**Who and why**
A consumer mobility brand wants a self-balancing electric unicycle, built for it under contract. Its riders are commuters who cover the last few kilometres standing on one wheel, then carry the machine onto a train and slide it under a desk.

**Riding**
- Rider up to 120 kg, who gets on with the full weight on one foot
- Top speed 22 km/h; 500 W lasting motor power
- Short ramps of 12 degrees with the heaviest rider
- At least 20 km on flat ground with the heaviest rider
- No knock or slack underfoot when the drive changes direction
- Comfortable against the calves, which steady the machine

**Carrying**
- When stowed, no more than 500 mm long, 200 mm wide and 530 mm high
- No more than 17 kg, lifted by one hand

**Environment and rules**
- Outdoor use, -10 to 45 °C, IP65
- Battery must pass UN 38.3 for shipping
- Lit on both sides for riding after dark

**Must fit**
- Tyre and tube 16 x 2.125 inch: 305 mm bead seat, 34 mm between flanges, Schrader valve
- The brand's charger: 63 V, 1.9 A, two-pole GX12 plug

**Brand**
- White body with no screws in view around the lights
- One accent in the brand's colour, changeable without altering the body

**Volume and maker**
- 50,000 a year
- The maker builds light electric vehicles. It has tube bending, welding, machining, a press shop, plastics moulding, painting, an aluminium and zinc foundry (no magnesium), motor winding and electronics assembly. Outside suppliers cover forgings, composites, rubber, glass, springs, bearings and cells.

The designer's answer:

**What the wheel has to deliver**

The tyre fixes the rolling radius at 203 mm, so 22 km/h is 287 rpm. At that speed 500 W is 17 N m. The ramp sets the peak. I take 14.2 kg for the machine: 134.2 kg x 9.81 x sin 12° x 0.203 m = 56 N m. I aim for 69 N m, because the motor also has to pull the pedals back under a rider who leans.

A small motor with a 5:1 gear would need only 14 N m and would weigh less. But a balancing wheel reverses all the time, and half a degree of gear play is 1.8 mm at the tyre. The brief rules out that knock, so the motor is the hub itself, with no gearing.

The stator is 240 mm across and 25 mm long. For 69 N m the gap must carry 69 / (2π x 0.12² x 0.025) = 30 kPa of shear, and a quarter of that at the lasting rating. That is reasonable for neodymium tiles across a 0.7 mm gap. Sixty tiles, 12.6 mm wide, stand edge to edge in a steel ring 4.2 mm thick. Half of each pole's flux, about 0.8 T x 6.3 mm, returns through that ring at 1.2 T. The ring is pressed into a die-cast A380 rim. At 1.14 N m per ampere the motor makes about 34 V at top speed, below even an empty pack. Three Hall sensors are the only encoder.

The stator stands still on a fixed axle, so no cable crosses a turning joint. Three phase leads of 3.6 mm and a Hall lead of 3 mm run through a 10 mm bore in the axle, potted in silicone.

**Getting the rider past the plastic**

Fixed pedals would make the machine about 406 mm wide, twice the limit. They fold up on 10 mm pins instead, held by magnets, and the width drops to 175 mm. The pins sit 110 mm above the floor.

A foot at mid-pedal is 144 mm off the wheel's middle plane. Two feet put 590 N on each side. Moulded shells could carry the pedals, but polycarbonate creeps under a standing bending load. I give each side an aluminium hanger from axle to pedal, and the shells only hang on it.

The worst case is 1180 N on one foot, 100 mm out from the pin. The hanger's arm is 47 x 22 mm and sees 1180 x 135 mm = 160 N m. With two 5 mm screw holes taken out of its width, that is about 54 MPa. I forge it in 6061-T6, because a person stands on it and casting pores would start fatigue cracks. Ignoring any help from the calf, the axle sees 187 N m at its bearing, or about 125 MPa on 25 mm with its bore. I chose 42CrMo4 for that; the notch at the sharp shoulder beside the bearing, and a kerb strike, are still to be worked out.

In practice a rider on one foot props the machine with the calf, about 200 mm above the tread. The push is about 1180 x 144 / 200 = 850 N on the pad, and it crosses the shell by a grid of ribs to the hanger. Without the calf, a foot 100 mm out from the pin would put 1180 x 196.5 / 38 = 6.1 kN on the nearer 6005 bearing, just under its static rating of about 6.5 kN.

Motor torque returns to the rider's feet through flats on the axle. A plain keyed hole would knock at each reversal, so the hanger's eye is slit and two M6 screws close it on the flats.

The open pedal stops where its notch meets the hanger, pressing about 8 mm below the pin. One heavy foot at 100 mm makes 118 N m, so pin and stop each see about 15 kN. The hardened pin takes 95 MPa in double shear, and bends across the 4.2 mm gap on each side of the hanger. The lugs are the harder case, so a 3 mm rib carries each lug's pull past the corner of the notch. Pores would crack cast lugs as they would the hanger, so the pedal is forged in 6061-T6 too, at a higher price. All its ribs are at least 3 mm thick and its floor is 4 mm, so that the metal fills the die.

**Where the battery goes**

The charger's 63 V means 15 lithium-ion cells in series. I estimate 20 N rolling and 13 N air drag, or about 11.5 Wh/km at 80 % efficiency. One string of 2.9 Ah cells holds 161 Wh and runs about 14 km. Two strings hold 322 Wh, so the pack has 30 cells.

That pack is 156 x 134 x 41 mm. Above the wheel it would use nearly all the height allowed, once the handle has finger room, and put the weight high. The width limit leaves 73 mm on each side of the tyre, so the pack goes in the left side and the controller in the right, behind the calf pads.

The controller draws 27 A at most, and each cell pair can give 30 A. Its heat sink fills a window in the bay's floor. The fins stand 4 to 7 mm off the turning motor cover, in the air it stirs. Each bay closes with a cover on a sponge gasket, and the leads pass between split sponge seals.

**Shells, handle and lights at 50,000 a year**

That volume pays for moulds and dies. The shells are polycarbonate with 2.5 mm walls and drafted ribs. Rim, motor covers and handle core are die-cast A380, and hangers and pedals are forged; all are machined where they mate with other pieces. Cell links are stamped; gaskets and insulators are die-cut.

The handle lies in a channel between the shells and lifts 30 degrees. The full 150 N at 127 mm from its hinge makes 19 N m, which a heel on the core takes on the bracket's floor at about 1.5 kN. A small painted ABS piece over the hinge carries the brand's colour and is held by one screw.

A smoked ring with 20 LEDs snaps on around each pad and hides the screws of outer ring and bay cover.

**Building and opening it**

The wheel comes first, and its far bearing guides the rotor on while the magnets pull. Then come tyre, hangers, the battery shell, the channel with its handle, and the board shell. Each side then gets its outer ring, its controller or pack, the cover, the light ring, four screw plugs and, last, the pedal with its pin, set screw and plug. For a pack change, one pedal, its light ring and two cover screws come off. The pedal must be unpinned first, because its hinge lugs reach about 3 mm past the ring's inner edge. A tyre change is slow: one pedal and that side's rings, cover and shell must come away first.

**Check against the brief**

- Rider 120 kg: missed by the bearings; hanger arm and axle not shown yet. The arm's tapped holes lie in its tension face and raise 54 MPa two to three times, past the 95 MPa or so that 6061-T6 stands in fatigue. Its life must be worked out, and the holes moved or the arm thickened if it falls short. The hanger's slit eye, the hinge pin, the forged pedal lugs and the shell's ribs are to be tested with one foot at the edge. So are the bearings: a hard step there, without the calf's help, would pass their static rating. They must grow to 6305, whose 11.6 kN is 1.9 times the standing load. Each is 5 mm wider, and how hub, hangers and shells make room for it is to be worked out.
- 22 km/h: balance not shown yet; power met on the flat, where 33 N x 6.1 m/s takes 0.2 kW of the 500 W, and the motor's 34 V is under the pack's 55.5 V. The torque left for balance at that speed, on a low pack, is still to be worked out, with the reserve below.
- 500 W lasting: to be tested for winding temperature.
- 12 degree ramp: missed until the reserve for balance is known. A steady climb takes 56 N m for the slope and 4 for rolling, out of 69; how long it can last is to be tested. At 14 degrees the full load would take all 69 N m and leave nothing for balance. The rider would fall, so the controller tilts the pedals back from 62 N m, with 7 N m in hand. The reserve that balancing needs at 12 degrees is to be worked out, and may ask for a longer, heavier stator.
- 20 km: to be tested; the estimate is 25 km, because charging ends at 90 %; a full pack would give 28 km.
- No slack: the drive has no gears and a clamped axle, but the pinned press fits of stator and rotor ring are to be tested hot, at full torque. The ring's 0.09 mm press is gone once rim and ring are 35 K warmer (256 mm x 0.00001 x 35), so three 4 mm pins, set from inside under the magnets, lock it to the rim. The stator's 0.05 mm press on the axle gives about 30 MPa in its 6.6 mm aluminium boss. At a friction of 0.12 that holds 0.12 x 30 MPa x 2π x (16 mm)² x 9 mm = 52 N m cold, and less when hot, so four such pins, glued in half in the axle and half in the boss, lock the stator too. At full torque each carries 69 / (4 x 0.016) = 1.1 kN, or about 67 MPa on the aluminium. The pedal pins run in plain bores and need a wear test.
- Calf comfort: foam pads; to be tested with riders.
- Size: met, 453 x 175 x 474 mm stowed; the larger bearings add about 10 mm of width. With the handle lifted the machine is about 549 mm high.
- Mass: met on paper as drawn, but not shown with the changes. I aimed at 14.2 kg and my sum of the pieces is nearer 15.3 kg, partly because the pedals are forged aluminium, at about 0.6 kg each. Two 6305 add about 0.3 kg, and a longer stator would add more; to be summed again against 17 kg, then weighed.
- One-hand lift: to be tested, also with the hand at the handle's front end, where the hinge sees more than 19 N m.
- IP65, -10 to 45 °C and UN 38.3: to be tested.
- White body, lights, accent and hidden screws: met, with white shells and outer rings. The hanger screws, in the dome inside each light ring, would show when a pedal is open, and the set screw of its pin when it is folded. Small silicone plugs cover them, and the set screw's lies 0.3 mm below the hanger's face, because the open pedal stops there.
- Tyre and charger: met, with a 305 mm seat, 34 mm between flanges and a GX12 socket. The valve is cramped, so an extension for the pump comes in the box.
- 50,000 a year: processes suit it; tooling not costed.

Braking is not safe yet. The motor is the only brake, and there is no resistor to burn energy. On a long descent the controller warns the rider and tilts the pedals back at 95 % charge. The pack then has room for 16 Wh, and a stop from 22 km/h gives back about 0.7 Wh. To leave room from the start, the protection board ends charging at 61.5 V, or about 90 %. Even then a hard stop from 22 km/h can send back up to 69 N m x 30 rad/s = 2.1 kW. At 55.5 V that is 37 A, or 19 A into each 2.9 Ah cell: over six times its one-hour rate, and far more than such cells are commonly rated to take. The main board needs a brake resistor with its switch, whose size is to be worked out. Whether cells and protection board take the rest, also at -10 °C, is to be tested.

**Open points**

The model that follows has none of these changes yet.
- Release waits for: balance reserve, bearings, brake resistor, and the sums for hanger arm and axle. It also waits for the test of hard braking.

design.py (build123d, millimetres) builds the pieces and their assembly, and ends with product, the parts list, where each made piece names the folder of its shop programs. Its other words: bodies: what moves as one, the first standing still; joins: how the copies of a body hold; joints: a tree, each at 0 in the pose drawn; holds_by: the pair that keeps a setting, or hand, or load; stops: copies that meet at the end of a range; rolls: how it runs on the floor; cables: drawn only; order: each copy with the way it comes from, and how far; show: about six seconds of the product at work; along: threaded on before the wire is fixed; carries: the load of its use; yearly: how many are made in a year; spec: the ratings, loads, sizes and flows of such a product; drives: what moves each axis; balances: it walks, flies, swims or balances. Part 1 of 3:

FILE: design.py
"""Self-balancing electric unicycle: 16 inch hub motor, folding pedals, folding handle."""

import functools
import math

from build123d import *


# Side pieces are built lying down: origin at the light ring's centre, y up, z outward from the wheel's middle plane.
# Wheel pieces are built about the axle, with z toward the board side.

# ---- Main sizes
TYRE_R, TYRE_HALF = 203, 27  # 16 x 2.125
AXLE_Y = -53  # the axle, under the light ring's centre
RING_HEIGHT = TYRE_R - AXLE_Y
WALL = 2.5

# ---- Shells
DOME_R, DOME_EDGE, DOME_TOP = 163.4, 56, 65
FLOOR = 43  # the trough under the light ring, and the ledge of the bay
SKIRT_R, SKIRT_SLOPE = 193.5, 0.5
BAY_HALF, BAY_BOTTOM = 86.5, -22.5
RECESS_HALF, RECESS_BOTTOM, RECESS_TOP, RECESS_FLOOR = 77, -13, 132, 35.5
GUARD_R, GUARD_WALL, GUARD_END = 209.4, 2, -46  # mudguard, about the axle
BAY_PIPS = [(x, y) for x in (-64, 64) for y in (-5, 125)]
LEAD_HOLE = (30, 20, 173)  # wide, high, y
SINK_WINDOW = (88, 84, 44)
HOOK_X, HOOK_WIDTH, HOOK_TOP = 49.5, 13, 48.5
HANGER_SCREWS = [(x, y) for x in (-15, 15) for y in (-81, -121)]
SLEEVE_D, SLEEVE_HEAD = 7.5, (10.5, 1)  # steel sleeves keep the screws' clamp off the plastic
SHELL_SCREWS = [(221, -35), (221, 35), (217.3, -60), (217.3, 60), (227, 12)]  # radius and angle about the axle
SHELL_SCREW_SEAT = 14
RING_LUG_R, RING_LUGS = 182.5, (-150, -26, 26, 150)  # angles run clockwise from the top
COVER_LUG_R, COVER_LUGS = 170, (-20, 20)
LUG, COVER_LUG, LUG_BOSS = 3, 4, 11
SNAPS, SNAP_WIDTH = (-160, -110, -58, -12, 12, 58, 110, 160), 8
SPRUE_AT = (0, -28)  # behind the folded pedal
MAGNET_AT, MAGNET_D, MAGNET_LENGTH = (45, -51), 12, 5
RIB, RIB_X, RIB_FOOT = 1.9, (32, 88), RECESS_FLOOR - WALL  # a grid of ribs carries the calf's push from the bay's walls to the hanger
VENT_AT = (68, 118)

# ---- Outer ring: angle from the top, radius of its edge about RIM_Y, the edge's distance from the middle plane, fullness
RIM_Y = -20
RIM_ROWS = [(0, 226.5, 18, 0.52), (10, 226.5, 18, 0.52), (20, 226.5, 17.8, 0.52), (30, 226.5, 16, 0.53), (40, 226.5, 14, 0.55), (50, 226.5, 13.5, 0.57),
            (60, 226.5, 14.2, 0.6), (70, 226.5, 15.3, 0.63), (80, 226.5, 16.4, 0.66), (90, 226, 17.5, 0.69), (100, 224, 19.5, 0.72), (110, 220, 23, 0.75),
            (120, 213, 27.5, 0.78), (130, 204, 31.5, 0.81), (140, 196, 34, 0.83), (150, 190, 35, 0.85), (160, 186.5, 35, 0.86), (170, 184.5, 35, 0.86), (180, 184, 35, 0.86)]
SHELL_EDGE = (215, 215, 214.5, 214, 213.5, 213.5, 213.5, 214, 214.5, 214.5, 213.5, 210.5, 205, 197, 189, 183, 179.5, 177.5, 177)  # its radius at each row
LIGHT_R, LIGHT_EDGE, LIGHT_WALL, LIGHT_OUT = 191, 54, 2, 190.5
BARB, BARB_Z = 0.85, FLOOR - WALL + 0.15  # its back slopes at 45 degrees, so that the ring can be prised off
LED_COUNT, LED_Z = 20, 49.2
LIGHT_PLUG, LIGHT_PLUG_AT = (7, 6.6), (3.5, 183.7, 47)  # wide and high; angle, radius and z of its joint with the strip's socket

# ---- Leg pad, the control rows of its skin: height, half width, lower edge, radius of the top edge; and how far each moves in and down for 1 of wall
PAD_ROWS = [(44.5, 86, -22, 163, 1, 0.25), (68, 85.6, -21.7, 162.8, 1, 0.3), (85, 84.5, -21.5, 155, 1.05, 1), (86.8, 78.5, -20, 139.5, 0.6, 1.05), (87, 63, -9, 120, 0.1, 1), (87.1, 36, 20, 88, 0, 1)]
PAD_WALL, COVER_WALL, COVER_RIB = 4.2, 2, 1.4
COVER_RIM = PAD_ROWS[0][0]
SEAL_WIDTH, SEAL_LENGTH, SEAL_TOP, SEAL_HOLES = 24, 6, 52, (-8.1, -2.7, 2.7, 8.1)
POWER_D, LEAD_D, LIGHT_D = 3.6, 3, 2.4  # silicone leads: 2.5 mm2 for pack and motor, then the cables for signals and for the lights
SEAL_BORE = LIGHT_D - 0.2  # the sponge grips even the thinnest lead all round
SEAL_Y, NOTCH_TOP, SEAL_HIGH, SEAL_MEET = (158, -17), 51.4, 9.2, 0.4  # the seals are squeezed to 6.9; each half gives SEAL_MEET where they meet
LEAD_Z = (COVER_RIM + SEAL_TOP) / 2

# ---- Pedals and hangers
HINGE_Y, HINGE_Z, HINGE_D, HINGE_LENGTH, HINGE_HEAD, PIN_ROOT, PIN_GROOVE = -146, 77.5, 10, 120, 12, 8.1, 5
PEDAL_HALF_THICK, PEDAL_TOP, PEDAL_BOTTOM, PEDAL_WALL = 9.5, -20, -138, 4
PEDAL_LUG_X, NOTCH_HALF, STOP = 61, 26.7, 10  # STOP: from the pin to the two faces that meet
NOTCH_R, NOTCH_STOCK, GRIP = 3, 0.7, 1.5
PEDAL_RIB, LUG_RIB_X, CROSS_RIB_Y = 3, 29.5, 52  # a rib carries each lug's pull past the notch's corner to the first cross rib
TREAD_PLATE, REBATE = 1.2, (2.2, 5.6)  # the rebate's inset, and its end on the lugs
TREAD = HINGE_Z - PEDAL_HALF_THICK
PEDAL_MAGNET = (MAGNET_AT[0], MAGNET_AT[1] - HINGE_Y)
HANGER_HALF, HANGER_BACK, HANGER_FRONT, HANGER_TOP, HANGER_BOTTOM = 22.5, 31, 53, -30, -160
HANGER_FILLET, FORGE_STOCK, HANGER_TAP, HANGER_DRILL = 3, 1, 12, 15
TONGUE_TOP, TONGUE_FRONT = -17.5, FLOOR - WALL  # the bay's ledge leans on the hanger's tongue
SLIT, PINCH_Y, PINCH_Z, PINCH_TAP = 2, 16.8, (36.5, 47.5), 19  # two M6 screws close the hanger's eye on the axle

# ---- Channel, handle and blue piece
CHANNEL_Y, CHANNEL_R, CHANNEL_HALF, CHANNEL_WALL, CHANNEL_END = -34, 217, 18.5, 2, 95
PORT_ANGLE, PORT_D = 49, 12  # charge socket behind, button in front
PIVOT, PIVOT_LEAN, PIVOT_D, HANDLE_LIFT = (-82, 177), 22.5, 6, 30
HANDLE_CENTRE, HANDLE_R, HANDLE_FROM, HANDLE_TO = (8, -44), 262, -20.2, 36.3
HANDLE_SECTION = [(0, 0), (-2.4, 10), (-10, 16), (-18, 14.6), (-24.8, 9), (-27, 0)]  # depth, half width
CORE_R, CORE_HALF, TANG_HALF, EYE_HALF = 248, 6, 3.5, 6.9
EYE_D, SPRING_SEAT = 15.5, (12.7, 6.6)  # a recess in each face of the eye centres a disc spring
BRACKET_SHEET, BRACKET_BEND, BRACKET_HALF, BRACKET_FLOOR, BRACKET_COLLAR = 2.5, 2.5, 7.2, -29, 1.6
PIN_HEAD, CLIP_D = (9, 2), 5  # DIN 6799
BRACKET_SCREWS = [(30, -20.5), (-22, -20.5)]
BLUE_ANGLE, BLUE_WALL = -30.5, 2

# ---- Wheel and motor
BEAD_R, BEAD_HALF, FLANGE_R, WELL_R = 152.5, 17, 160, 149.5  # ETRTO 305
RIM_BORE, RIM_HALF, BARREL_R, RIM_DRILL, RIM_TAP = 257, 19, 132.5, 13, 10.5
COVER_SCREW_R, COVER_SCREW_COUNT, COVER_FLANGE = 133.5, 9, 4
VALVE_ANGLE, VALVE_R, VALVE_Z, VALVE_HOLE = 180, 140.5, 6.5, 8.5
VALVE_LEAN = 21  # its mouth points along the rim and outward, so that the pump's extension reaches it from under the shell
STATOR_R, YOKE_R, STATOR_BORE, SLOTS, TOOTH, SHEET, SHEETS = 120, 100, 184, 54, 6, 0.5, 50
STACK = SHEET * SHEETS
KEYS, KEY_WIDTH, KEY_DEPTH, CARRIER_R = 3, 6, 2, 96
POLES, POLE_SIZE, AIR_GAP = 60, (3, 12.6, 25), 0.7  # the tiles lie edge to edge
ROTOR_BORE, ROTOR_HALF, ROTOR_SEAT, ROTOR_PRESS, ROTOR_LIP = 247.8, 13, 256.2, 0.09, 0.8
RIM_STOP = (254, -14.1)  # bore and back of the shoulder that the rotor ring is pressed against
LOCK_PIN, RING_PINS, STATOR_PINS = (4, 8), (20, 140, 260), (0, 90, 180, 270)  # size, and angles; they hold when heat has eased the press fits
COIL_END, PAPER = 16, 0.5
HALL_R, HALL_LEAD_R, HALL_BOARD, HALL_ANGLES = 118.8, 93.5, 1, (-20, 0, 20)  # three slots apart: 120 electrical degrees
HALL_Z, HALL_EDGES, HALL_SPAN = COIL_END + PAPER, (HALL_LEAD_R - 3.5, STATOR_R + 1.5), HALL_ANGLES[-1] + 4
BEARING_D, BEARING_BORE, BEARING_WIDTH, BEARING_Z, BEARING_PRESS = 47, 25, 12, 13, 0.02  # 6005: the outer ring turns, in an N7 seat; the inner ring slides on the axle
LIP_D, LIP_WIDTH, HUB_R, HUB_END = 35, 4, 28.3, 30
SPIGOT_END, ORING_Z, ORING_GROOVE = 14.3, 16.9, (2, 1.15)
AXLE_END, AXLE_D, AXLE_FLATS, AXLE_BORE, AXLE_LEAD_IN = 50, BEARING_BORE - 0.02, 21, 10, (2.2, 1.3)
SEAT_D, SEAT_FROM, SEAT_TO, COLLAR_D, COLLAR_TO, WAIST_D = 32, -12.4, -2, 35, 0, 30  # a wave washer lies between SEAT_FROM and the bearing
LEAD_SLOT, LEAD_SLOT_HALF, LEAD_SLOT_R, LEAD_OFFSET, LEAD_LOW, LEAD_BEND = (-1.5, 11.8), 4.6, 3, 1.85, 3, 3.1  # LEAD_BEND: in diameters

# ---- Pack and electronics
CELL_D, CELL_LENGTH, CELL_SHOULDER, CELL_PITCH, CELL_LAYERS, CELL_ROWS, ROW_CELLS = 18.4, 65, 63.8, 19.6, (50.8, 67.8), (23.5, 90.1), 15  # 15 pairs in series
CELL_BED = 18.64  # an 18650 cell is 18.6 across at most
PACK_BOTTOM, PACK_CORNER, SLEEVE, SLEEVE_LIP, NICKEL, NICKEL_WIDTH = 36.5, 63, 0.4, 7, 0.3, 8
PACK_ENDS = [y + way * (CELL_LENGTH / 2 + NICKEL + PAPER + SLEEVE) for y, way in zip(CELL_ROWS, (-1, 1))]
PACK_TOP, PACK_HALF = CELL_LAYERS[1] + CELL_D / 2 + SLEEVE, (ROW_CELLS - 1) * CELL_PITCH / 4 + CELL_D / 2 + SLEEVE
PACK_BEAD, PACK_PLAY, PACK_RIB_X = 1, 0.1, 1.5 * CELL_PITCH  # the pack stands on two ribs of the shell, between ribs of the cover
EAR_AT, EAR_WIDTH, FOLD_DOWN, FOLD_R = (65.3, 40.1), 4.4, 7, 0.3  # the heavy leads are soldered on ears under the outer cells
PROTECTION_Y, PROTECTION_SIZE = sum(CELL_ROWS) / 2, (104, 122, 4.2)
PACK_LEAD_X, PACK_LEAD_TOP = 3 * CELL_PITCH, 46  # the leads leave by the outermost grooves
FOAM_LENGTH, FOAM_WIDTH, FOAM_Y = 100, 16, 55
PLUG_X, PLUG_Y, PLUG_LENGTH, BULLET, BULLET_D, BULLET_TAIL = 20, 139, 24, 9, 5, 3
BOARD_SIZE, BOARD_Y, BOARD_Z, BOARD_THICK = (120, 92), 77, 45, 1.6
BOARD_HOLES = [(x, y) for x in (-55, 55) for y in (-22, 41)]
SINK_LENGTH, SINK_Z, SINK_BASE, SINK_FROM, SINK_TO = 140, 36.7, 3, -8, 96
FIN, FIN_Y, FIN_TIP, FIN_HALF = 1.6, range(7, 62, 6), 30, 42  # the fins that stand through the window, in the wheel's wind
SINK_SCREWS, SINK_DRILL, SINK_TAP, SINK_BOSS_HOLE = [(x, y) for x in (-64, 64) for y in (6, 88)], 8.5, 6.5, 7.6
FET_X, FET_HOLE_Y, FET_PIN_Y, PROBE_X = [-45 + 18 * k for k in range(6)], 17.5, 35, 57
SHELF_Z, SINK_SHELF, SINK_TOP, SINK_NOTCH = 47.5, (11, 30.5), 58, (26, 44)
FET_TAB, FET_PAD, FET_BUSH, PROBE_LUG = 1.3, 0.15, 1, 0.6
FET_Z = SHELF_Z + FET_PAD
BOARD_TOP = BOARD_Z + BOARD_THICK
BOARD_PLUGS = {"U": (-36, -39), "V": (0, -39), "W": (36, -39), "plus": (5, 3), "minus": (-5, 3), "Hall": (53, 2), "button": (24, 40), "lights": (-22, 40), "sink": (54.5, -31)}  # on the board


def clock(radius, angle, centre=(0, 0)):
    """The point at an angle clockwise from the top."""
    return centre[0] + radius * math.sin(math.radians(angle)), centre[1] + radius * math.cos(math.radians(angle))


def spun(point, angle, about=(0, 0)):
    """A point turned anticlockwise about the origin, then moved to about."""
    c, s = math.cos(math.radians(angle)), math.sin(math.radians(angle))
    return about[0] + point[0] * c - point[1] * s, about[1] + point[0] * s + point[1] * c


def lean(height, degrees):
    return height * math.tan(math.radians(degrees))


def outline(corners, conics=False):
    """A face through corners (x, y) or (x, y, radius)."""
    runs, edges = [], []
    for before, corner, after in zip(corners[-1:] + corners[:-1], corners, corners[1:] + corners[:1]):
        p = Vector(*corner[:2])
        if len(corner) < 3 or not corner[2]:
            runs.append([p])
            continue
        a, b = (Vector(*before[:2]) - p).normalized(), (Vector(*after[:2]) - p).normalized()
        half = math.radians(a.get_angle(b)) / 2
        back = corner[2] / math.tan(half)
        runs.append([p + a * back, p + b * back])
        edges.append(Edge.make_bezier(runs[-1][0], p, runs[-1][1]) if conics else Edge.make_tangent_arc(runs[-1][0], -a, runs[-1][1]))
    for run, following in zip(runs, runs[1:] + runs[:1]):
        if (following[0] - run[-1]).length > 1e-6:
            edges.append(Edge.make_line(run[-1], following[0]))
    return Face(Wire(edges))


def both_sides(half):
    """Corners given for x > 0, with their mirror image."""
    return half + [(-c[0], *c[1:]) for c in half[::-1] if c[0]]


def both_ends(half):
    """A revolved section given for z > 0, with its mirror image."""
    return half + [(c[0], -c[1], *c[2:]) for c in half[::-1] if c[1]]


def oblong(x0, y0, x1, y1, radius=0):
    return outline([(x0, y0, radius), (x1, y0, radius), (x1, y1, radius), (x0, y1, radius)])


def turned(corners, at=(0, 0), start=0, arc=360):
    """A section of (r, z) corners revolved about z; on large rings the rounds are conics."""
    return Solid.revolve(Plane.XZ * outline(corners, max(c[0] for c in corners) > BEAD_R), arc, Axis.Z).moved(Pos(*at) * Rot(0, 0, start))


def peg(at, *steps):
    """A round, drafted boss or hole: (diameter, z) from below upward."""
    return turned([(0, steps[0][1]), *[(d / 2, z) for d, z in steps], (0, steps[-1][1])], at)


def tapped(at, top, d, drill, thread, depth, way=1):
    """A blind tapped hole, down from a face that looks along way."""
    return peg(at, *[(size, top - way * z) for size, z in ((0, depth + 0.3 * drill), (drill, depth), (drill, thread), (d, thread), (d, 0))])


def stacked(*levels, ruled=True):
    """A solid through outlines at heights: (face, z)."""
    return Solid.make_loft([face.outer_wire().moved(Pos(0, 0, z)) for face, z in levels], ruled)


def wedge(x0, y0, x1, y1, z0, z1, draft, radius=0):
    """A block that has these sizes at z0, and narrows toward z1 by the draft."""
    d = lean(abs(z1 - z0), draft)
    return stacked((oblong(x0, y0, x1, y1, radius), z0), (oblong(x0 + d, y0 + d, x1 - d, y1 - d, radius and radius - d), z1))


def swung(shape, angle):
    """Turned clockwise from the top."""
    return shape.moved(Rot(0, 0, -angle))


def bay_spans(half, bottom, top_r, low_r, high_r):
    """Straight below and at the sides, and following the light ring above: start, the point where its end tangents meet, and end of each span."""
    y = math.sqrt((top_r - high_r) ** 2 - (half - high_r) ** 2)
    tip = Vector(half - high_r, y) * (top_r / (top_r - high_r))
    ends = [Vector(p) for p in both_sides([(half - low_r, bottom), (half, bottom + low_r), (half, y), (tip.X, tip.Y)])]
    spans, way = [], Vector(1, 0)
    for a, b in zip(ends, ends[1:] + ends[:1]):
        spans.append((a, a + way * ((b - a).length ** 2 / 2 / way.dot(b - a)), b))
        way = (b - spans[-1][1]).normalized()
    return spans


def bay_outline(*sizes):
    return Face(Wire([Edge.make_line(a, b) if k % 2 and k != 3 else Edge.make_tangent_arc(a, apex - a, b) for k, (a, apex, b) in enumerate(bay_spans(*sizes))]))


# ================================================================ Shells

def rim_stations():
    """The outer ring's rows all round, from the bottom."""
    return [(-a, *rest) for a, *rest in RIM_ROWS[:0:-1]] + RIM_ROWS


def bracket_screws():
    return [spun(p, PIVOT_LEAN, PIVOT) for p in BRACKET_SCREWS]


def shell_screws():
    return [clock(r, a, (0, AXLE_Y)) for r, a in SHELL_SCREWS]


def lug_screws():
    return [clock(RING_LUG_R, a) for a in RING_LUGS] + [clock(COVER_LUG_R, a) for a in COVER_LUGS]


def board_screws():
    return [(x, BOARD_Y + y) for x, y in BOARD_HOLES]


@functools.cache
def shell_body(depth):
    """All that lies more than depth under the shell's skin: dome, trough and skirt, less the bay."""
    floor, edge = FLOOR - depth, DOME_R - depth
    sag = lambda r: DOME_TOP - depth - (DOME_TOP - DOME_EDGE) * (r / DOME_R) ** 2
    brow, crown, wall, skirt = (edge - 0.35, sag(edge)), (edge - 1.6, sag(edge - 1.25)), (edge - 0.32, sag(edge) - 1.2), SKIRT_R - depth / 4
    with BuildPart() as body:
        with BuildSketch(Plane.YZ):
            with BuildLine():
                Bezier((0, sag(0)), (crown[0] / 2, sag(0)), crown)
                Bezier(crown, brow, wall)
                Polyline(wall, (edge, floor), (skirt, floor), (skirt + 50, floor - 50 * SKIRT_SLOPE), (skirt + 50, -10), (0, -10), (0, sag(0)))
            make_face()
        revolve(axis=Axis.Z)
        add(wedge(-BAY_HALF - depth, BAY_BOTTOM - depth, BAY_HALF + depth, LIGHT_R - 10, floor, 70, -1.5, 14.5 + depth) & peg((0, 0), (2 * DOME_R + 10, 0), (2 * DOME_R + 10, 80)), mode=Mode.SUBTRACT)
        add(wedge(-RECESS_HALF - depth, RECESS_BOTTOM - depth, RECESS_HALF + depth, RECESS_TOP + depth, RECESS_FLOOR - depth, floor + 1, -3, 6 + depth), mode=Mode.SUBTRACT)
    return body.part


def shell_edge():
    """The shell's outline, inside the outer ring's."""
    points = [clock(SHELL_EDGE[abs(a) // 10], a, (0, RIM_Y)) for a, *_ in rim_stations()[:-1]]
    return Face(Wire([Edge.make_spline([Vector(*p, -5) for p in points], periodic=True)]))


def shell_wells(hand):
    """Screw wells, as (outside, hole). hand: 1 on the board side, -1 on the battery side."""
    wells = []
    for x, y in shell_screws():
        at, bore = (hand * x, y), 4 if hand > 0 else 2.9
        wells.append((peg(at, (7.6, CHANNEL_WALL), (7.9, SHELL_SCREW_SEAT - 4), (11, SHELL_SCREW_SEAT - 1), (11.8, 50)),
                      peg(at, (bore - 0.12, CHANNEL_WALL - 0.5), (bore + 0.12, SHELL_SCREW_SEAT), (7.6, SHELL_SCREW_SEAT), (8.4, 51))))
    for x, y in bracket_screws():
        at, foot = (hand * x, y), BRACKET_HALF + BRACKET_SHEET
        wells.append((peg(at, (11, foot), (11.9, 50)), peg(at, (4.4, foot - 0.5), (4.5, foot + 3.5), (7.8, foot + 3.5), (8.6, 51))))
    for at in HANGER_SCREWS:
        wells.append((peg(at, (15, HANGER_FRONT), (15.6, 66)), peg(at, (SLEEVE_D - 0.1, HANGER_FRONT - 0.5), (SLEEVE_D - 0.06, HANGER_FRONT + WALL), (11, HANGER_FRONT + WALL), (11.5, 67))))
    return wells


def shell_openings(hand):
    """Holes and windows that open outward."""
    wide, high, y = LEAD_HOLE
    holes = [hole for _, hole in shell_wells(hand)]
    holes += [peg(at, (2.8, FLOOR - LUG_BOSS - 0.5), (3.02, FLOOR + 1)) for at in lug_screws()]
    holes.append(peg(VENT_AT, (3.9, RECESS_FLOOR - WALL - 0.5), (4.1, RECESS_FLOOR + 1)))
    holes.append(wedge(-wide / 2, y - high / 2, wide / 2, y + high / 2, FLOOR - WALL - 0.5, FLOOR + 1, -3, 3))
    holes.append(wedge(-HANGER_HALF - 1.5, -DOME_R - 2, HANGER_HALF + 1.5, HINGE_Y + STOP + 1, FLOOR - WALL - 0.5, 66, -3, 1))
    holes += [swung(wedge(-SNAP_WIDTH / 2 - 0.5, DOME_R + 0.1, SNAP_WIDTH / 2 + 0.5, DOME_R + 3.6, FLOOR - WALL - 0.5, FLOOR + 1, -1), a) for a in SNAPS]
    holes.append(peg(MAGNET_AT, (MAGNET_D + 0.1, TREAD - GRIP - MAGNET_LENGTH), (MAGNET_D + 0.25, 67)))
    if hand > 0:
        wide, high, y = SINK_WINDOW
        holes.append(wedge(-wide / 2, y - high / 2, wide / 2, y + high / 2, RECESS_FLOOR - WALL - 0.5, RECESS_FLOOR + 1, -3, 3))
        holes += [peg(at, (2.25, BOARD_TOP - 10.2), (2.45, BOARD_Z + 1)) for at in board_screws()]  # blind, to keep the bay dry
        holes += [peg(at, (2.25, SINK_Z + SINK_BASE - 10.2), (2.42, SINK_Z + 1)) for at in SINK_SCREWS]
    return holes


def shell_windows(hand):
    """Windows in the bay's lower wall, for the cover's hooks and the motor's leads; they open inward."""
    y0, y1, z0 = BAY_BOTTOM - WALL - 2, BAY_BOTTOM + 1.8, FLOOR - WALL - 1
    windows = [wedge(x - HOOK_WIDTH / 2 - 1, y0, x + HOOK_WIDTH / 2 + 1, y1, z0, HOOK_TOP, 3) for x in (-HOOK_X, HOOK_X)]
    if hand > 0:
        windows.append(wedge(-SEAL_WIDTH / 2, y0, SEAL_WIDTH / 2, y1, z0, 56, 3))
    return windows


def shell_ribs():
    """Behind the dome: ribs beside the hanger and under the bay's side walls, and ribs across them."""
    inner, outer = RIB_X
    rib = lambda x0, y0, x1, y1, foot=RIB_FOOT: wedge(min(x0, x1) - RIB / 2, y0 - RIB / 2, max(x0, x1) + RIB / 2, y1 + RIB / 2, DOME_TOP, foot, 0.6)
    rows = sorted({y for _, y in HANGER_SCREWS})
    ribs = [rib(-inner, y, inner, y, HANGER_FRONT + 1) for y in rows]
    for s in (1, -1):
        ribs += [rib(s * inner, 3 - math.sqrt(DOME_R ** 2 - inner ** 2), s * inner, RECESS_BOTTOM - 2), rib(s * outer, rows[0], s * outer, RECESS_TOP)]
        ribs += [rib(s * inner, y, s * outer, y) for y in rows]
    return ribs


def shell(hand):
    with BuildPart() as room:  # the hollow, less the mudguard and the screw wells that stand in it
        add(shell_body(WALL))
        guard = turned([(GUARD_R, 0), (GUARD_R + GUARD_WALL, 0), (GUARD_R + GUARD_WALL + 0.5, 50), (GUARD_R - 0.5, 50)], (0, AXLE_Y), -5, 190)
        add(guard & wedge(-250, GUARD_END, 250, 250, -1, 51, -1), mode=Mode.SUBTRACT)
        add([outside for outside, _ in shell_wells(hand)], mode=Mode.SUBTRACT)
        ties = [swung(wedge(-4, GUARD_R + 1, 4, r - 1.5, 50, SHELL_SCREW_SEAT - 6, 1), hand * a) for r, a in SHELL_SCREWS if r < GUARD_R + 10]  # wells close to the mudguard are tied to it
        for x, y in bracket_screws():  # and so are those that carry the handle
            ties.append(swung(wedge(-WALL / 2, GUARD_R + 1, WALL / 2, math.hypot(x, y - AXLE_Y) - 4.8, 50, BRACKET_HALF + BRACKET_SHEET + 1.5, 0.6), math.degrees(math.atan2(hand * x, y - AXLE_Y))))
        add([tie.moved(Pos(0, AXLE_Y)) for tie in ties], mode=Mode.SUBTRACT)
        add(shell_ribs(), mode=Mode.SUBTRACT)
    with BuildPart() as half:
        add(shell_body(0))
        extrude(shell_edge(), 80, dir=(0, 0, 1), mode=Mode.INTERSECT)
        add(room.part, mode=Mode.SUBTRACT)
        add([peg(at, (7.2, FLOOR - LUG_BOSS), (7.5, FLOOR - 1)) for at in lug_screws()])
        add(peg(MAGNET_AT, (MAGNET_D + 4.4, TREAD - GRIP - MAGNET_LENGTH - 2), (MAGNET_D + 4.6, 62.5), (MAGNET_D + 4.4, DOME_TOP)))
        add(peg(SPRUE_AT, (9, DOME_TOP - 1), (8.6, DOME_TOP)))
        if hand > 0:
            add([peg(at, (6.6, RECESS_FLOOR - 1), (6.2, BOARD_Z)) for at in board_screws()])
            add([peg(at, (6.4, SINK_Z + SINK_BASE - 11.7), (6.7, RECESS_FLOOR - 1), (6.6, SINK_Z)) for at in SINK_SCREWS])
        else:  # a tongue hides the pad's lower notch, and a pip stands in each corner of the bay
            add(wedge(0.4 - SEAL_WIDTH / 2, BAY_BOTTOM - 1, SEAL_WIDTH / 2 - 0.4, BAY_BOTTOM + 2, FLOOR - 1, NOTCH_TOP, 1))
            add([peg(at, (6, RECESS_FLOOR - 1), (5.4, RECESS_FLOOR + 0.8)) for at in BAY_PIPS])
            add([wedge(x - RIB / 2, RECESS_BOTTOM - 1.5, x + RIB / 2, PACK_ENDS[0] - PACK_PLAY, RECESS_FLOOR - 1, FLOOR - 0.2, 0.6) for x in (-PACK_RIB_X, PACK_RIB_X)])
        add(shell_openings(hand) + shell_windows(hand), mode=Mode.SUBTRACT)
    return half.part


def make_board_shell():
    return shell(1)


def make_battery_shell():
    return shell(-1)


def rim_curve(row, depth):
    """The outer ring's section at one row, depth under its skin: the plane, and the three poles of its curve."""
    angle, radius, gap, full = row
    x, y = clock(radius, angle, (0, RIM_Y))
    inner, outer = LIGHT_R + 1.4, math.hypot(x, y)
    poles = [Vector(inner, LIGHT_EDGE - 0.4), Vector(outer - (0.78 - full * 0.82) * 0.5 * (outer - inner) - 0.4, gap + full * (LIGHT_EDGE - gap)), Vector(outer, gap)]
    a, b = (poles[1] - poles[0]).normalized(), (poles[2] - poles[1]).normalized()
    inward = (Vector(a.Y, -a.X) + Vector(b.Y, -b.X)) / (1 + a.dot(b))
    poles = [poles[0] + Vector(0, -depth / a.X), poles[1] + inward * depth, poles[2] + Vector(depth / b.Y, 0)]
    return Plane(origin=(0, 0, 0), x_dir=(x, y, 0), z_dir=(y, -x, 0)), poles


def rim_section(row):
    (plane, skin), (_, back) = rim_curve(row, 0), rim_curve(row, WALL)
    return plane * Wire([Edge.make_bezier(*skin), Edge.make_line(skin[2], back[2]), Edge.make_bezier(*back[::-1]), Edge.make_line(back[0], skin[0])])


def ring_lug_holes():
    return [peg(clock(RING_LUG_R, a), (4, FLOOR - 0.5), (4.1, FLOOR + LUG + 1)) for a in RING_LUGS]


def make_outer_ring():
    with BuildPart() as ring:
        sections = [rim_section(row) for row in rim_stations()[:-1]]
        add(Solid.make_loft(sections + sections[:1]))
        add(turned([(LIGHT_R + 0.2, FLOOR), (LIGHT_R + 1.9, FLOOR), (LIGHT_R + 2.1, LIGHT_EDGE - 2.2), (LIGHT_R + 1.6, LIGHT_EDGE - 0.2), (LIGHT_R + 0.4, LIGHT_EDGE, 0.4)], start=-90))
        add([swung(wedge(-6, RING_LUG_R - 5, 6, LIGHT_R + 1, FLOOR, FLOOR + LUG, 2, 1), a) for a in RING_LUGS])
        _, radius, gap, _ = RIM_ROWS[len(RIM_ROWS) // 2]
        with Locations(*[(s * (radius - 0.6), RIM_Y, gap + 0.7) for s in (1, -1)]):  # lands for the gates
            Box(1.8, 8, 2)
        add(ring_lug_holes(), mode=Mode.SUBTRACT)
    return ring.part


def light_ring_notches():
    """Room for the lugs and the leads, and slits that free the hooks."""
    inner, low = DOME_R + 0.3, FLOOR - 8
    notches = [swung(wedge(-7.2, LIGHT_R - 4, 7.2, LIGHT_R + 1.5, low, FLOOR + LUG + 0.3, 3), a) for a in RING_LUGS]
    notches += [swung(wedge(-7.6, inner - 2, 7.6, inner + 4, low, COVER_RIM + COVER_LUG + 0.3, 3), a) for a in COVER_LUGS]
    notches.append(wedge(-SEAL_WIDTH / 2 - 1, inner - 2.5, SEAL_WIDTH / 2 + 1, inner + 4, low, SEAL_TOP, 3))
    notches += [swung(wedge(x - 1.7, inner - 2.5, x + 1.7, inner + 4.5, low, SEAL_TOP, 3.5), a) for a in SNAPS for x in (-SNAP_WIDTH / 2 - 1.3, SNAP_WIDTH / 2 + 1.3)]
    return notches


def make_light_ring():
    inner, tip = DOME_R + 0.3, BARB_Z - BARB - 2.5
    middle = (inner + LIGHT_OUT) / 2
    with BuildPart() as ring:
        add(turned([(inner, FLOOR), (inner + 1.6, FLOOR), (inner + LIGHT_WALL, DOME_EDGE - LIGHT_WALL + 0.4, 0.8), (middle, DOME_EDGE + 0.4 - LIGHT_WALL, 60),
                    (LIGHT_OUT - LIGHT_WALL, LIGHT_EDGE - LIGHT_WALL + 0.4, 0.8), (LIGHT_OUT - 1.7, FLOOR), (LIGHT_OUT - 0.05, FLOOR),
                    (LIGHT_OUT - 0.25, LIGHT_EDGE + 0.4, 1.2), (middle, DOME_EDGE + 0.4, 62), (inner + 0.2, DOME_EDGE + 0.4, 1.2)]))
        hook = [(inner, FLOOR), (inner - 0.04, BARB_Z), (inner - 0.04 - BARB, BARB_Z - BARB), (inner - 0.04 - BARB, tip + 2), (inner + 0.3, tip), (inner + 1.5, tip), (inner + 1.6, FLOOR)]
        span = math.degrees((SNAP_WIDTH + 1) / inner)  # the slits trim its sides
        add([turned(hook, start=90 - a - span / 2, arc=span) for a in SNAPS])
        add(light_ring_notches(), mode=Mode.SUBTRACT)
    return ring.part


def at_light_plug():
    """Where plug and socket meet; x runs from the plug into the socket."""
    angle, radius, z = LIGHT_PLUG_AT
    return Rot(0, 0, -angle) * Pos(0, radius, z)


def make_led_strip():
    """With a socket potted on its end."""
    back = LIGHT_OUT - LIGHT_WALL + 0.1
    with BuildPart() as strip:
        add(turned([(back - 0.3, LED_Z - 2.5), (back + 0.07, LED_Z - 2.5), (back - 0.07, LED_Z + 2.3), (back - 0.4, LED_Z + 2.3)], start=96, arc=348))
        with Locations((0, 0, LED_Z)), PolarLocations(back - 1, LED_COUNT, 90 + 180 / LED_COUNT):
            Box(1.6, 3.5, 3.5)
        add(plug(10, *LIGHT_PLUG, True).moved(at_light_plug() * Pos(10, 0) * Rot(0, 180, 0)))
        with Locations(Rot(0, 0, -6.7) * Pos(0, back - 1.6, LED_Z - 0.5)):
            Box(3, 3, 3)
    return strip.part


def make_light_plug():
    return plug(7, *LIGHT_PLUG, False)


# ================================================================ Bay covers and leg pads

@functools.cache
def pad_body(depth):
    """All that lies more than depth under the pad's skin; it runs on past the cover's rim."""
    levels = [((half - depth * side, bottom + depth * side, top_r - depth * side, 14 - depth * side, 11 - depth * side), z - depth * down) for z, half, bottom, top_r, side, down in PAD_ROWS]
    rows = [[[p + Vector(0, 0, z) for p in span] for span in bay_spans(*sizes)] for sizes, z in levels]
    sides = [Face.make_bezier_surface(list(spans), [[1, (b - a).length / 2 / (apex - a).length, 1] for a, apex, b in spans]) for spans in zip(*rows)]
    return Solid(Shell(sides + [Pos(0, 0, z) * bay_outline(*sizes) for sizes, z in (levels[0], levels[-1])])).fix()


def above(z):
    return Solid.make_box(600, 600, 100, Plane((-300, -300, z)))


def cover_notches(more=0):
    return [wedge(-SEAL_WIDTH / 2 - 0.1 - more, y - 7, SEAL_WIDTH / 2 + 0.1 + more, y + 7, COVER_RIM - 1, NOTCH_TOP + more, 3) for y in SEAL_Y]


def cover_lugs(more=0):
    """Two screw lugs above and two hooks below."""
    top, z0, z1 = PAD_ROWS[0][3] - PAD_WALL - 1, COVER_RIM - more, COVER_RIM + COVER_LUG + more
    lugs = [swung(wedge(-6 - more, top, 6 + more, COVER_LUG_R + 5, z0, z1, 3, 1), a) for a in COVER_LUGS]
    return lugs + [wedge(x - HOOK_WIDTH / 2 - more, BAY_BOTTOM - WALL - 0.3, x + HOOK_WIDTH / 2 + more, PAD_ROWS[0][2] + PAD_WALL + 1, z0, z1, 3, 1) for x in (-HOOK_X, HOOK_X)]


def cover_holes():
    return [peg(clock(COVER_LUG_R, a), (4, FLOOR - 0.5), (4.15, COVER_RIM + COVER_LUG + 1)) for a in COVER_LUGS]


def make_bay_cover():
    with BuildPart() as cover:
        add(pad_body(PAD_WALL))
        add(pad_body(PAD_WALL + COVER_WALL), mode=Mode.SUBTRACT)
        add(above(COVER_RIM), mode=Mode.INTERSECT)
        add(cover_lugs())
        add([peg(clock(COVER_LUG_R, a), (7.2, FLOOR), (7.4, COVER_RIM + 0.5)) for a in COVER_LUGS])  # feet that set the gasket's squeeze
        add([swung(wedge(x - 0.7, COVER_LUG_R - 7.5, x + 0.7, COVER_LUG_R + 4.5, COVER_RIM + 0.2, FLOOR + 0.3, 2), a) for a in COVER_LUGS for x in (-5, 5)])  # ribs beside the feet
        end, half = PACK_ENDS[1] + PACK_BEAD + PACK_PLAY, COVER_RIB / 2
        ribs = [wedge(x - half, end + half, x + half, 150, 82, 66, 0.6) for x in (-26, 0, 26)] + [wedge(-60, end, 60, end + COVER_RIB, 82, 70, 0.6)]  # over the pack's end
        ribs += [wedge(x0, y - half, x1, y + half, 78, COVER_RIM + 2, 0.6) for x0, x1 in ((-BAY_HALF, 0.2 - PACK_HALF), (PACK_HALF - 0.2, BAY_HALF)) for y in CELL_ROWS]  # beside the pack
        add([rib & pad_body(PAD_WALL + 1) for rib in ribs])
        add(cover_notches() + cover_holes(), mode=Mode.SUBTRACT)
    return cover.part


def pad_notches():
    return cover_notches(0.3) + cover_lugs(0.3)


def make_leg_pad():
    with BuildPart() as pad:
        add(pad_body(0))
        add(pad_body(PAD_WALL), mode=Mode.SUBTRACT)
        add(pad_notches(), mode=Mode.SUBTRACT)
    return pad.part


def gasket_edges():
    """Outer and inner edge of the bay gasket, as sizes for bay_outline."""
    half, bottom, top_r = PAD_ROWS[0][1:4]
    return [(half - d, bottom + d, top_r - d, 14 - d, 11 - d) for d in (2.5, 8)]


def make_bay_gasket():
    outer, inner = gasket_edges()
    with BuildPart() as gasket:
        extrude(bay_outline(*outer), 2.2, dir=(0, 0, 1))  # squeezed to 1.5
        extrude(bay_outline(*inner), 2.2, dir=(0, 0, 1), mode=Mode.SUBTRACT)
    return gasket.part


def make_hanger_sleeve():
    """A headed, knurled sleeve as long as the well's floor is thick."""
    head, high = SLEEVE_HEAD
    with BuildPart() as sleeve:
        add(turned([(2.75, 0), (SLEEVE_D / 2 - 0.3, 0), (SLEEVE_D / 2, 0.5), (SLEEVE_D / 2, WALL), (head / 2, WALL), (head / 2, WALL + high), (2.75, WALL + high)]))
    return sleeve.part


def make_vent():
    """A membrane that evens out the bay's pressure and lets the buzzer be heard."""
    with BuildPart() as vent:
        add(peg((0, 0), (10, 0), (10, 0.3)))
    return vent.part


def make_blind_seal():
    """It shuts the cover's lower notch on the battery side."""
    with BuildPart() as seal:
        extrude(outline(both_sides([(SEAL_WIDTH / 2 + 1.6, -SEAL_HIGH / 2, 0.5), (SEAL_WIDTH / 2 + 1.1, SEAL_HIGH / 2, 0.5)])), SEAL_LENGTH / 2, both=True)
    return seal.part


def make_lead_seal():
    """One of two like halves, between which the leads are laid."""
    with BuildPart() as seal:
        extrude(outline(both_sides([(SEAL_WIDTH / 2 + 0.8, 0), (SEAL_WIDTH / 2 + 0.5, SEAL_HIGH / 2, 0.5)])), SEAL_LENGTH / 2, both=True)
        with Locations(*[(x, 0) for x in SEAL_HOLES]):
            Hole(SEAL_BORE / 2)
    return seal.part


# ================================================================ Pedals and hangers

def pedal_outline(inset, lugs_end=-15, stock=0):
    """Seen from outside when folded, about the hinge pin."""
    top, bottom, notch = PEDAL_TOP - HINGE_Y - inset, PEDAL_BOTTOM - HINGE_Y + inset, inset - stock
    return outline(both_sides([(0, top + 1, 600), (92 - inset, top - 5.5, 17 - inset), (104 - inset, bottom, 20 - inset), (PEDAL_LUG_X - inset, bottom, 2), (PEDAL_LUG_X - inset, lugs_end, 1.5),
                               (NOTCH_HALF + notch, lugs_end, 1.5), (NOTCH_HALF + notch, STOP + notch, NOTCH_R)]))


def pedal_pockets():
    """The tread side is forged hollow between ribs, under a rebate for the tread plate."""
    floor, top, (inset, end), half = PEDAL_HALF_THICK - PEDAL_WALL, -PEDAL_HALF_THICK - 1, REBATE, PEDAL_RIB / 2
    ribs = [-92.5, -75, -45, -15, 15, 45, 75, 92.5]
    rows = [(sorted([*ribs, -LUG_RIB_X, LUG_RIB_X]), 12.5, CROSS_RIB_Y), (ribs, CROSS_RIB_Y, PEDAL_MAGNET[1]), (ribs[1:-1], PEDAL_MAGNET[1], 119.5)]
    with BuildPart() as pockets:
        for lines, y0, y1 in rows:
            for x0, x1 in zip(lines, lines[1:]):
                add(stacked(*[(oblong(x0 + half + d, y0 + half + d, x1 - half - d, y1 - half - d, 4 - d), z) for d, z in ((0, top), (0.8, floor - 2), (2.8, floor))]))
        add(stacked((pedal_outline(inset - 0.2, end - 0.2), top), (pedal_outline(inset, end), TREAD_PLATE - PEDAL_HALF_THICK)))
    return pockets.part


def pedal_magnet_seat():
    seat = MAGNET_LENGTH - GRIP - PEDAL_HALF_THICK
    return peg(PEDAL_MAGNET, (MAGNET_D + 0.5, -PEDAL_HALF_THICK - 1), (MAGNET_D + 0.1, seat), (MAGNET_D - 2, seat), (MAGNET_D - 3, PEDAL_HALF_THICK - PEDAL_WALL))


def pedal_forging():
    """The pedal before its notch is milled and its bores are reamed."""
    with BuildPart() as pedal:
        slim = lean(PEDAL_HALF_THICK, 2)
        add(stacked(*[(pedal_outline(inset, stock=NOTCH_STOCK), z) for inset, z in ((slim, -PEDAL_HALF_THICK), (0, 0), (slim, PEDAL_HALF_THICK))]))
        fillet([e for e in pedal.edges().group_by(Axis.Z)[-1] if e.center().Y > -13], 1.8)
        with BuildSketch(Plane.YZ):
            Circle(PEDAL_HALF_THICK)
            Rectangle(150, 2 * PEDAL_HALF_THICK, align=(Align.MIN, Align.CENTER))
        extrude(amount=120, both=True, mode=Mode.INTERSECT)
        add(pedal_pockets(), mode=Mode.SUBTRACT)
        add(peg(PEDAL_MAGNET, (MAGNET_D + 5, -PEDAL_HALF_THICK), (MAGNET_D + 6.2, PEDAL_HALF_THICK - 2)))
        add(pedal_magnet_seat(), mode=Mode.SUBTRACT)
    return pedal.part


def make_pedal():
    with BuildPart() as pedal:
        add(pedal_forging())
        extrude(oblong(-NOTCH_HALF, -2 * STOP, NOTCH_HALF, STOP, NOTCH_R), 2 * PEDAL_HALF_THICK, both=True, mode=Mode.SUBTRACT)
        with Locations(Rot(0, 90, 0)):
            Cylinder(HINGE_D / 2, 2 * PEDAL_LUG_X + 4, mode=Mode.SUBTRACT)
        with Locations(*[Pos(s * PEDAL_LUG_X, 0) * Rot(0, s * 90, 0) for s in (1, -1)]):
            CounterSinkHole(HINGE_D / 2, HINGE_HEAD / 2 + 0.6, 4, 90)
    return pedal.part


def make_tread_plate():
    """It lies in the rebate, on the ribs, and backs the grip sheet."""
    inset, end = REBATE
    with BuildPart() as plate:
        extrude(pedal_outline(inset + 0.3, end + 0.3), TREAD_PLATE, dir=(0, 0, 1))
        with Locations(PEDAL_MAGNET):
            Hole(MAGNET_D / 2 + 3)
    return plate.part


def make_grip_sheet():
    with BuildPart() as sheet:
        extrude(pedal_outline(1.8, 4), GRIP, dir=(0, 0, 1))
        with Locations(PEDAL_MAGNET):
            Hole(MAGNET_D / 2 + 0.5)
    return sheet.part


def hanger_levels():
    """About the axle: the arm's top, and the foot's top and underside; then the stop face."""
    return HANGER_TOP - AXLE_Y, HINGE_Y + STOP - 0.5 - AXLE_Y, HANGER_BOTTOM - AXLE_Y, HINGE_Z + STOP


def hanger_forging():
    """Forged on its side, with stock on the back, the front and all round the foot."""
    top, foot, bottom, nose = hanger_levels()
    half, draft, tip = HANGER_HALF + FORGE_STOCK, lean(HANGER_HALF + FORGE_STOCK, 3), TONGUE_TOP - AXLE_Y

    def section(x, more):
        s = FORGE_STOCK + more
        corners = [(tip - draft + more, HANGER_BACK - s, 2 + s), (tip - draft + more, TONGUE_FRONT + s, 2 + s), (top + s, TONGUE_FRONT + s, 6 - s), (top + s, HANGER_FRONT + s, 2 + s),
                   (foot + s, HANGER_FRONT + s, 7 - s), (foot + s, nose + s, STOP - 1 + s), (bottom - s, nose + s, 1 + s), (bottom - s, HANGER_BACK - s, 7 + s)]
        return Plane.YZ.offset(x) * outline(corners).outer_wire()

    with BuildPart() as forging:
        add(Solid.make_loft([section(-half, 0), section(0, draft), section(half, 0)], True))
        fillet([e for k in (0, -1) for e in forging.faces().sort_by(Axis.X)[k].edges()], 1.5)
    return forging.part


def hanger_bore():
    """Keyed on the axle's flats."""
    with BuildSketch() as bore:
        Circle(AXLE_D / 2 + 0.025)
        Rectangle(AXLE_FLATS + 0.05, 2 * AXLE_D, mode=Mode.INTERSECT)
    return bore.face()


def make_hanger():
    top, foot, bottom, nose = hanger_levels()
    pin, far, flank = HINGE_Y - AXLE_Y, 40, HANGER_HALF + FORGE_STOCK
    side = [(top + far, HANGER_BACK), (top + far, TONGUE_FRONT), (top, TONGUE_FRONT, HANGER_FILLET), (top, HANGER_FRONT - HANGER_FILLET), (top - HANGER_FILLET, HANGER_FRONT),
            (foot, HANGER_FRONT, HANGER_FILLET), (foot, nose, STOP), (bottom, nose), (bottom, HANGER_FRONT, HANGER_FILLET), (bottom - far, HANGER_FRONT), (bottom - far, HANGER_BACK)]
    end = both_sides([(far, 0), (far, HANGER_FRONT), (HANGER_HALF, HANGER_FRONT, HANGER_FILLET), (HANGER_HALF, nose + 5)])
    pinch = peg((0, 0), (5, -flank), (5, -PINCH_TAP), (6, -PINCH_TAP), (6, 0), (6.6, 0), (6.6, flank))
    with BuildPart() as hanger:
        add(hanger_forging())
        extrude(Plane.YZ * outline(side), far, both=True, mode=Mode.INTERSECT)
        extrude(Plane.XZ * outline(end), 150, both=True, mode=Mode.INTERSECT)
        extrude(hanger_bore(), HANGER_FRONT, dir=(0, 0, 1), mode=Mode.SUBTRACT)
        extrude(oblong(-SLIT / 2, 0, SLIT / 2, far), HANGER_FRONT, dir=(0, 0, 1), mode=Mode.SUBTRACT)
        add([pinch.moved(Pos(0, PINCH_Y, z) * Rot(0, 90, 0)) for z in PINCH_Z], mode=Mode.SUBTRACT)
        add([tapped((x, y - AXLE_Y), HANGER_FRONT, 5, 4.2, HANGER_TAP, HANGER_DRILL) for x, y in HANGER_SCREWS], mode=Mode.SUBTRACT)
        with Locations(*[Pos(s * HANGER_HALF, pin, HINGE_Z) * Rot(0, s * 90, 0) for s in (1, -1)]):
            CounterSinkHole(HINGE_D / 2, HINGE_D / 2 + 0.5, HANGER_HALF, 90)
        with Locations((0, pin, nose)):
            CounterSinkHole(2.5, 3.1, STOP, 90)
    return hanger.part


def make_hinge_pin():
    """Its countersunk head stops it where the set screw meets the groove."""
    r, end, head = HINGE_D / 2 - 0.02, HINGE_LENGTH / 2, HINGE_HEAD / 2
    groove = [(r, PIN_GROOVE / 2), (PIN_ROOT / 2, PIN_GROOVE / 2)]
    with BuildPart() as pin:
        add(turned([(0, PEDAL_LUG_X), (head, PEDAL_LUG_X), (head, PEDAL_LUG_X - 0.4), (r, PEDAL_LUG_X - 0.4 - head + r), *both_ends(groove), (r, 0.8 - end), (r - 0.8, -end), (0, -end)]))
    return pin.part


# ================================================================ Channel, handle and blue piece

def at_channel(angle, radius=CHANNEL_R):
    """On the channel's floor, with z pointing out of it."""
    return Plane(origin=(*clock(radius, angle, (0, CHANNEL_Y)), 0), x_dir=(*clock(1, angle + 90), 0), z_dir=(*clock(1, angle), 0)).location


def channel_notches(hand):
    """Half holes for socket, button and the blue piece's screw, and the handle bracket's way through."""
    notches = [Solid.make_cylinder(d / 2, 5, Plane.XY.offset(-3.5)).moved(at_channel(hand * a)) for a, d in ((-PORT_ANGLE, PORT_D + 0.2), (PORT_ANGLE, PORT_D + 0.2), (BLUE_ANGLE, 3.2))]
    way = wedge(-26, -19, 38, -6, -1, BRACKET_HALF + BRACKET_SHEET + 0.6, 3).moved(Pos(*PIVOT) * Rot(0, 0, PIVOT_LEAN))
    return notches + [way if hand > 0 else way.mirror(Plane.YZ)]


def channel(hand):
    inner, top, slope = CHANNEL_R - CHANNEL_WALL, CHANNEL_HALF + CHANNEL_WALL, lean(CHANNEL_HALF, 1)
    with BuildPart() as half:
        add(turned([(inner, 0), (CHANNEL_R, 0), (CHANNEL_R + slope, CHANNEL_HALF, 1), (CHANNEL_R + 30, CHANNEL_HALF), (CHANNEL_R + 30, top), (inner + slope, top, 2.5)],
                   (0, CHANNEL_Y), 90 - CHANNEL_END, 2 * CHANNEL_END))
        add(peg((0, RIM_Y + 1), (442, -1), (442, 30)), mode=Mode.INTERSECT)
        for x, y in shell_screws():  # tabs, held between the shells
            reach, angle = math.hypot(x, y - CHANNEL_Y), math.degrees(math.atan2(hand * x, y - CHANNEL_Y))
            tab = outline([(-4.5, reach - 4.5, 4.4), (4.5, reach - 4.5, 4.4), (7, inner + 0.8), (-7, inner + 0.8)])
            extrude(swung(tab, angle).moved(Pos(0, CHANNEL_Y)), CHANNEL_WALL, dir=(0, 0, 1))
        with Locations(*[(hand * x, y, CHANNEL_WALL) for x, y in shell_screws()]):
            Hole(2, CHANNEL_WALL)
        add(channel_notches(hand), mode=Mode.SUBTRACT)
    return half.part


def make_right_channel():
    return channel(1)


def make_left_channel():
    return channel(-1)


def handle_arc(section, start, end):
    """A section of (depth under the handle's top, z), swept along the handle; about the pivot."""
    centre = (HANDLE_CENTRE[0] - PIVOT[0], HANDLE_CENTRE[1] - PIVOT[1])
    return Solid.revolve(Plane.XZ * section.moved(Pos(HANDLE_R, 0)), end - start, Axis.Z).moved(Pos(*centre) * Rot(0, 0, 90 - end))


def handle_slot(start, end, half):
    """A round-ended strip along the core's middle line; about the pivot."""
    centre = (HANDLE_CENTRE[0] - PIVOT[0], HANDLE_CENTRE[1] - PIVOT[1])
    with BuildSketch() as slot:
        SlotArc(Edge.make_three_point_arc(*[clock(CORE_R, a, centre) for a in (start, (start + end) / 2, end)]), 2 * half)
    return slot.face()


def tang_outline():
    """The core's end: a toe that stands on the bracket's floor when folded, and a heel that does so when lifted."""
    heel = [(*spun((x, BRACKET_FLOOR), -HANDLE_LIFT), 1.5) for x in (-8, -17)]
    corners = [(-4.5, 7, 6), (8, 10.5, 8), (24, 13, 2), (24, BRACKET_FLOOR, 1.5), (14, BRACKET_FLOOR, 1.5), (0, -19, 12), *heel]
    return outline([(*spun(c[:2], PIVOT_LEAN), c[2]) for c in corners])


def handle_casting():
    first, last = HANDLE_FROM + 4, HANDLE_TO - 3.5
    step = (last - first) / 4
    with BuildPart() as core:
        add(stacked(*[(handle_slot(first, last, half), z) for half, z in ((8.7, -CORE_HALF), (9, 0), (8.7, CORE_HALF))]))
        for way in (1, -1):
            extrude(tang_outline(), TANG_HALF, dir=(0, 0, way), taper=2)
        add(peg((0, 0), (EYE_D, -EYE_HALF), (EYE_D + 0.6, 0), (EYE_D, EYE_HALF)))
        add([peg((0, 0), (SPRING_SEAT[0], way * SPRING_SEAT[1]), (SPRING_SEAT[0] + 0.2, way * (EYE_HALF + 0.3))) for way in (1, -1)], mode=Mode.SUBTRACT)
        with Locations((HANDLE_CENTRE[0] - PIVOT[0], HANDLE_CENTRE[1] - PIVOT[1] + CORE_R + 8.6)):  # land for the gate, under the grip
            Box(10, 1.6, 2.8)
        for k in range(4):  # pockets, which key the grip
            start, end = first + k * step + (1.6 if k else 0), first + (k + 1) * step - (1.6 if k < 3 else 0)
            add([stacked((handle_slot(start, end, 5.5), way * 1.5), (handle_slot(start, end, 5.9), way * 7)) for way in (1, -1)], mode=Mode.SUBTRACT)
    return core.part

def make_handle_core():
    with BuildPart() as core:
        add(handle_casting())
        Hole(PIVOT_D / 2)
    return core.part


def grip_body():
    points = [Vector(*p) for p in HANDLE_SECTION + [(d, -w) for d, w in HANDLE_SECTION[-2:0:-1]]]
    ways = [(b - a).normalized() for a, b in zip(points[-1:] + points[:-1], points[1:] + points[:1])]
    with BuildPart() as body:
        add(handle_arc(Face(Wire([Edge.make_spline(points, ways, periodic=True, scale=False)])), HANDLE_FROM, HANDLE_TO))
        fillet([f.outer_wire().edges()[0] for f in body.faces().filter_by(GeomType.PLANE)], 3)
    return body.part


def make_handle_grip():
    with BuildPart() as grip:
        add(grip_body())
        add(make_handle_core(), mode=Mode.SUBTRACT)
    return grip.part


def blue_body(depth):
    """A faceted ridge about its screw: x along the channel, z out of it."""
    peak, front, rear, tail = (35, 1.5, 29), (39, 16.8, 19), (-12.2, 12.5, 19), (-12, 0, 22.5)
    facets = [(peak, (35, -1.5, 29), front), ((35, 1.5, 28.8), (35, -1.5, 28.8), tail), (tail, (-12, 5, 22.5), (-13.2, 0, 0))]
    for s in (1, -1):
        facets += [[(x, s * y, z) for x, y, z in facet] for facet in ((peak, front, rear), (front, rear, (39, 17.4, -4)))]
    body = Solid.make_box(90, 60, 60, Plane((-30, -30, -12)))
    for a, b, c in (map(Vector, facet) for facet in facets):
        normal = (b - a).cross(c - a).normalized()
        normal *= math.copysign(1, normal.dot(a - Vector(10, 0, 8)))
        body = body.split(Plane(a - normal * depth, z_dir=normal), Keep.BOTTOM)
    return body.solid()


def blue_mouth():
    """The handle's tang comes out here."""
    return wedge(28, -12, 56, 12, -13, 20.8, 3)


def make_blue_piece():
    with BuildPart() as blue:
        add(blue_body(0))
        fillet([e for e in blue.edges() if e.center().Z > -11], 1)
        add(blue_body(BLUE_WALL), mode=Mode.SUBTRACT)
        add(peg((0, 0), (6, -1), (6.8, 30)) & blue_body(BLUE_WALL / 2))
        add([peg((0, 0), (2.55, -2), (2.1, 21)), blue_mouth()], mode=Mode.SUBTRACT)
        with Locations(Pos(0, 0, -CHANNEL_R) * Rot(90, 0, 0)):  # it stands on the channel's floor
            add(turned(both_ends([(0, 30), (CHANNEL_R + lean(30, 1), 30), (CHANNEL_R, 0)])), mode=Mode.SUBTRACT)
    return blue.part


# ================================================================ Wheel

def make_tyre():
    centre, liner = TYRE_R - TYRE_HALF, TYRE_HALF - 5
    shoulder, wall = (195, 23.5), (163.5, 24)
    toe = (158, math.sqrt(liner ** 2 - (centre - 158) ** 2))
    with BuildPart() as tyre:
        with BuildSketch(Plane.XZ):
            with BuildLine():
                for s in (1, -1):
                    ThreePointArc([(r, s * z) for r, z in (shoulder, (centre, TYRE_HALF), wall)])
                    Polyline([(r, s * z) for r, z in (wall, (FLANGE_R + 0.6, BEAD_HALF + 2), (FLANGE_R + 0.1, BEAD_HALF), (BEAD_R, BEAD_HALF), (BEAD_R, 12.5), toe)])
                ThreePointArc(shoulder, (TYRE_R, 0), (shoulder[0], -shoulder[1]))
                ThreePointArc(toe, (centre + liner, 0), (toe[0], -toe[1]))
            make_face()
        revolve(axis=Axis.Z)
        grooves = []
        for s in (1, -1):  # shoulder notches, and chevrons on the crown
            notch = Solid.make_box(8, 4.5, 20, Plane((-3.5, -2.25, -10))).moved(Pos(shoulder[0], 0, s * shoulder[1]) * Rot(0, -s * 58, 0))
            chevron = Solid.make_box(8, 2.4, 22, Plane((-2.4, -1.2, -11))).moved(Pos(TYRE_R - 1.4, 0, s * 9) * Rot(0, -s * 17, 0) * Rot(s * 35, 0, 0))
            grooves += [swung(notch, 5 * k + 2.5) for k in range(72)] + [swung(chevron, 10 * k + 2.5 * s) for k in range(36)]
        add(grooves, mode=Mode.SUBTRACT)
    return tyre.part


def make_inner_tube():
    """With its bent Schrader valve, at +x."""
    centre, size = TYRE_R - TYRE_HALF, TYRE_HALF - 5
    with BuildPart() as tube:
        Torus(centre, size)
        with Locations(Pos(VALVE_R - 3.8, 0, VALVE_Z) * Rot(0, 90, 0)):
            Cylinder(3.8, 21, align=(Align.CENTER, Align.CENTER, Align.MIN))
        with Locations(Pos(VALVE_R, 0, VALVE_Z) * Rot(90 - VALVE_LEAN, 0, 0)):
            add(peg((0, 0), (6, 0), (6, 18), (8.6, 18), (8, 26)))
        Torus(centre, size - 1, mode=Mode.SUBTRACT)
    return tube.part


def cover_screws():
    return [spun((COVER_SCREW_R, 0), 360 * k / COVER_SCREW_COUNT) for k in range(COVER_SCREW_COUNT)]


def rim_bore():
    """The turned bore, (r, z): a seat for each cover, and between them the rotor ring's shoulder and seat."""
    cover, seat, stop, back = RIM_BORE / 2, ROTOR_SEAT / 2, RIM_STOP[0] / 2, RIM_STOP[1]
    return [(cover + 0.5, -RIM_HALF), (cover, 1 - RIM_HALF), (cover, back), (stop, back), (stop, -ROTOR_HALF), (seat, -ROTOR_HALF), (seat, ROTOR_HALF), (cover, ROTOR_HALF + 1),
            (cover, RIM_HALF - 1), (cover + 0.5, RIM_HALF)]
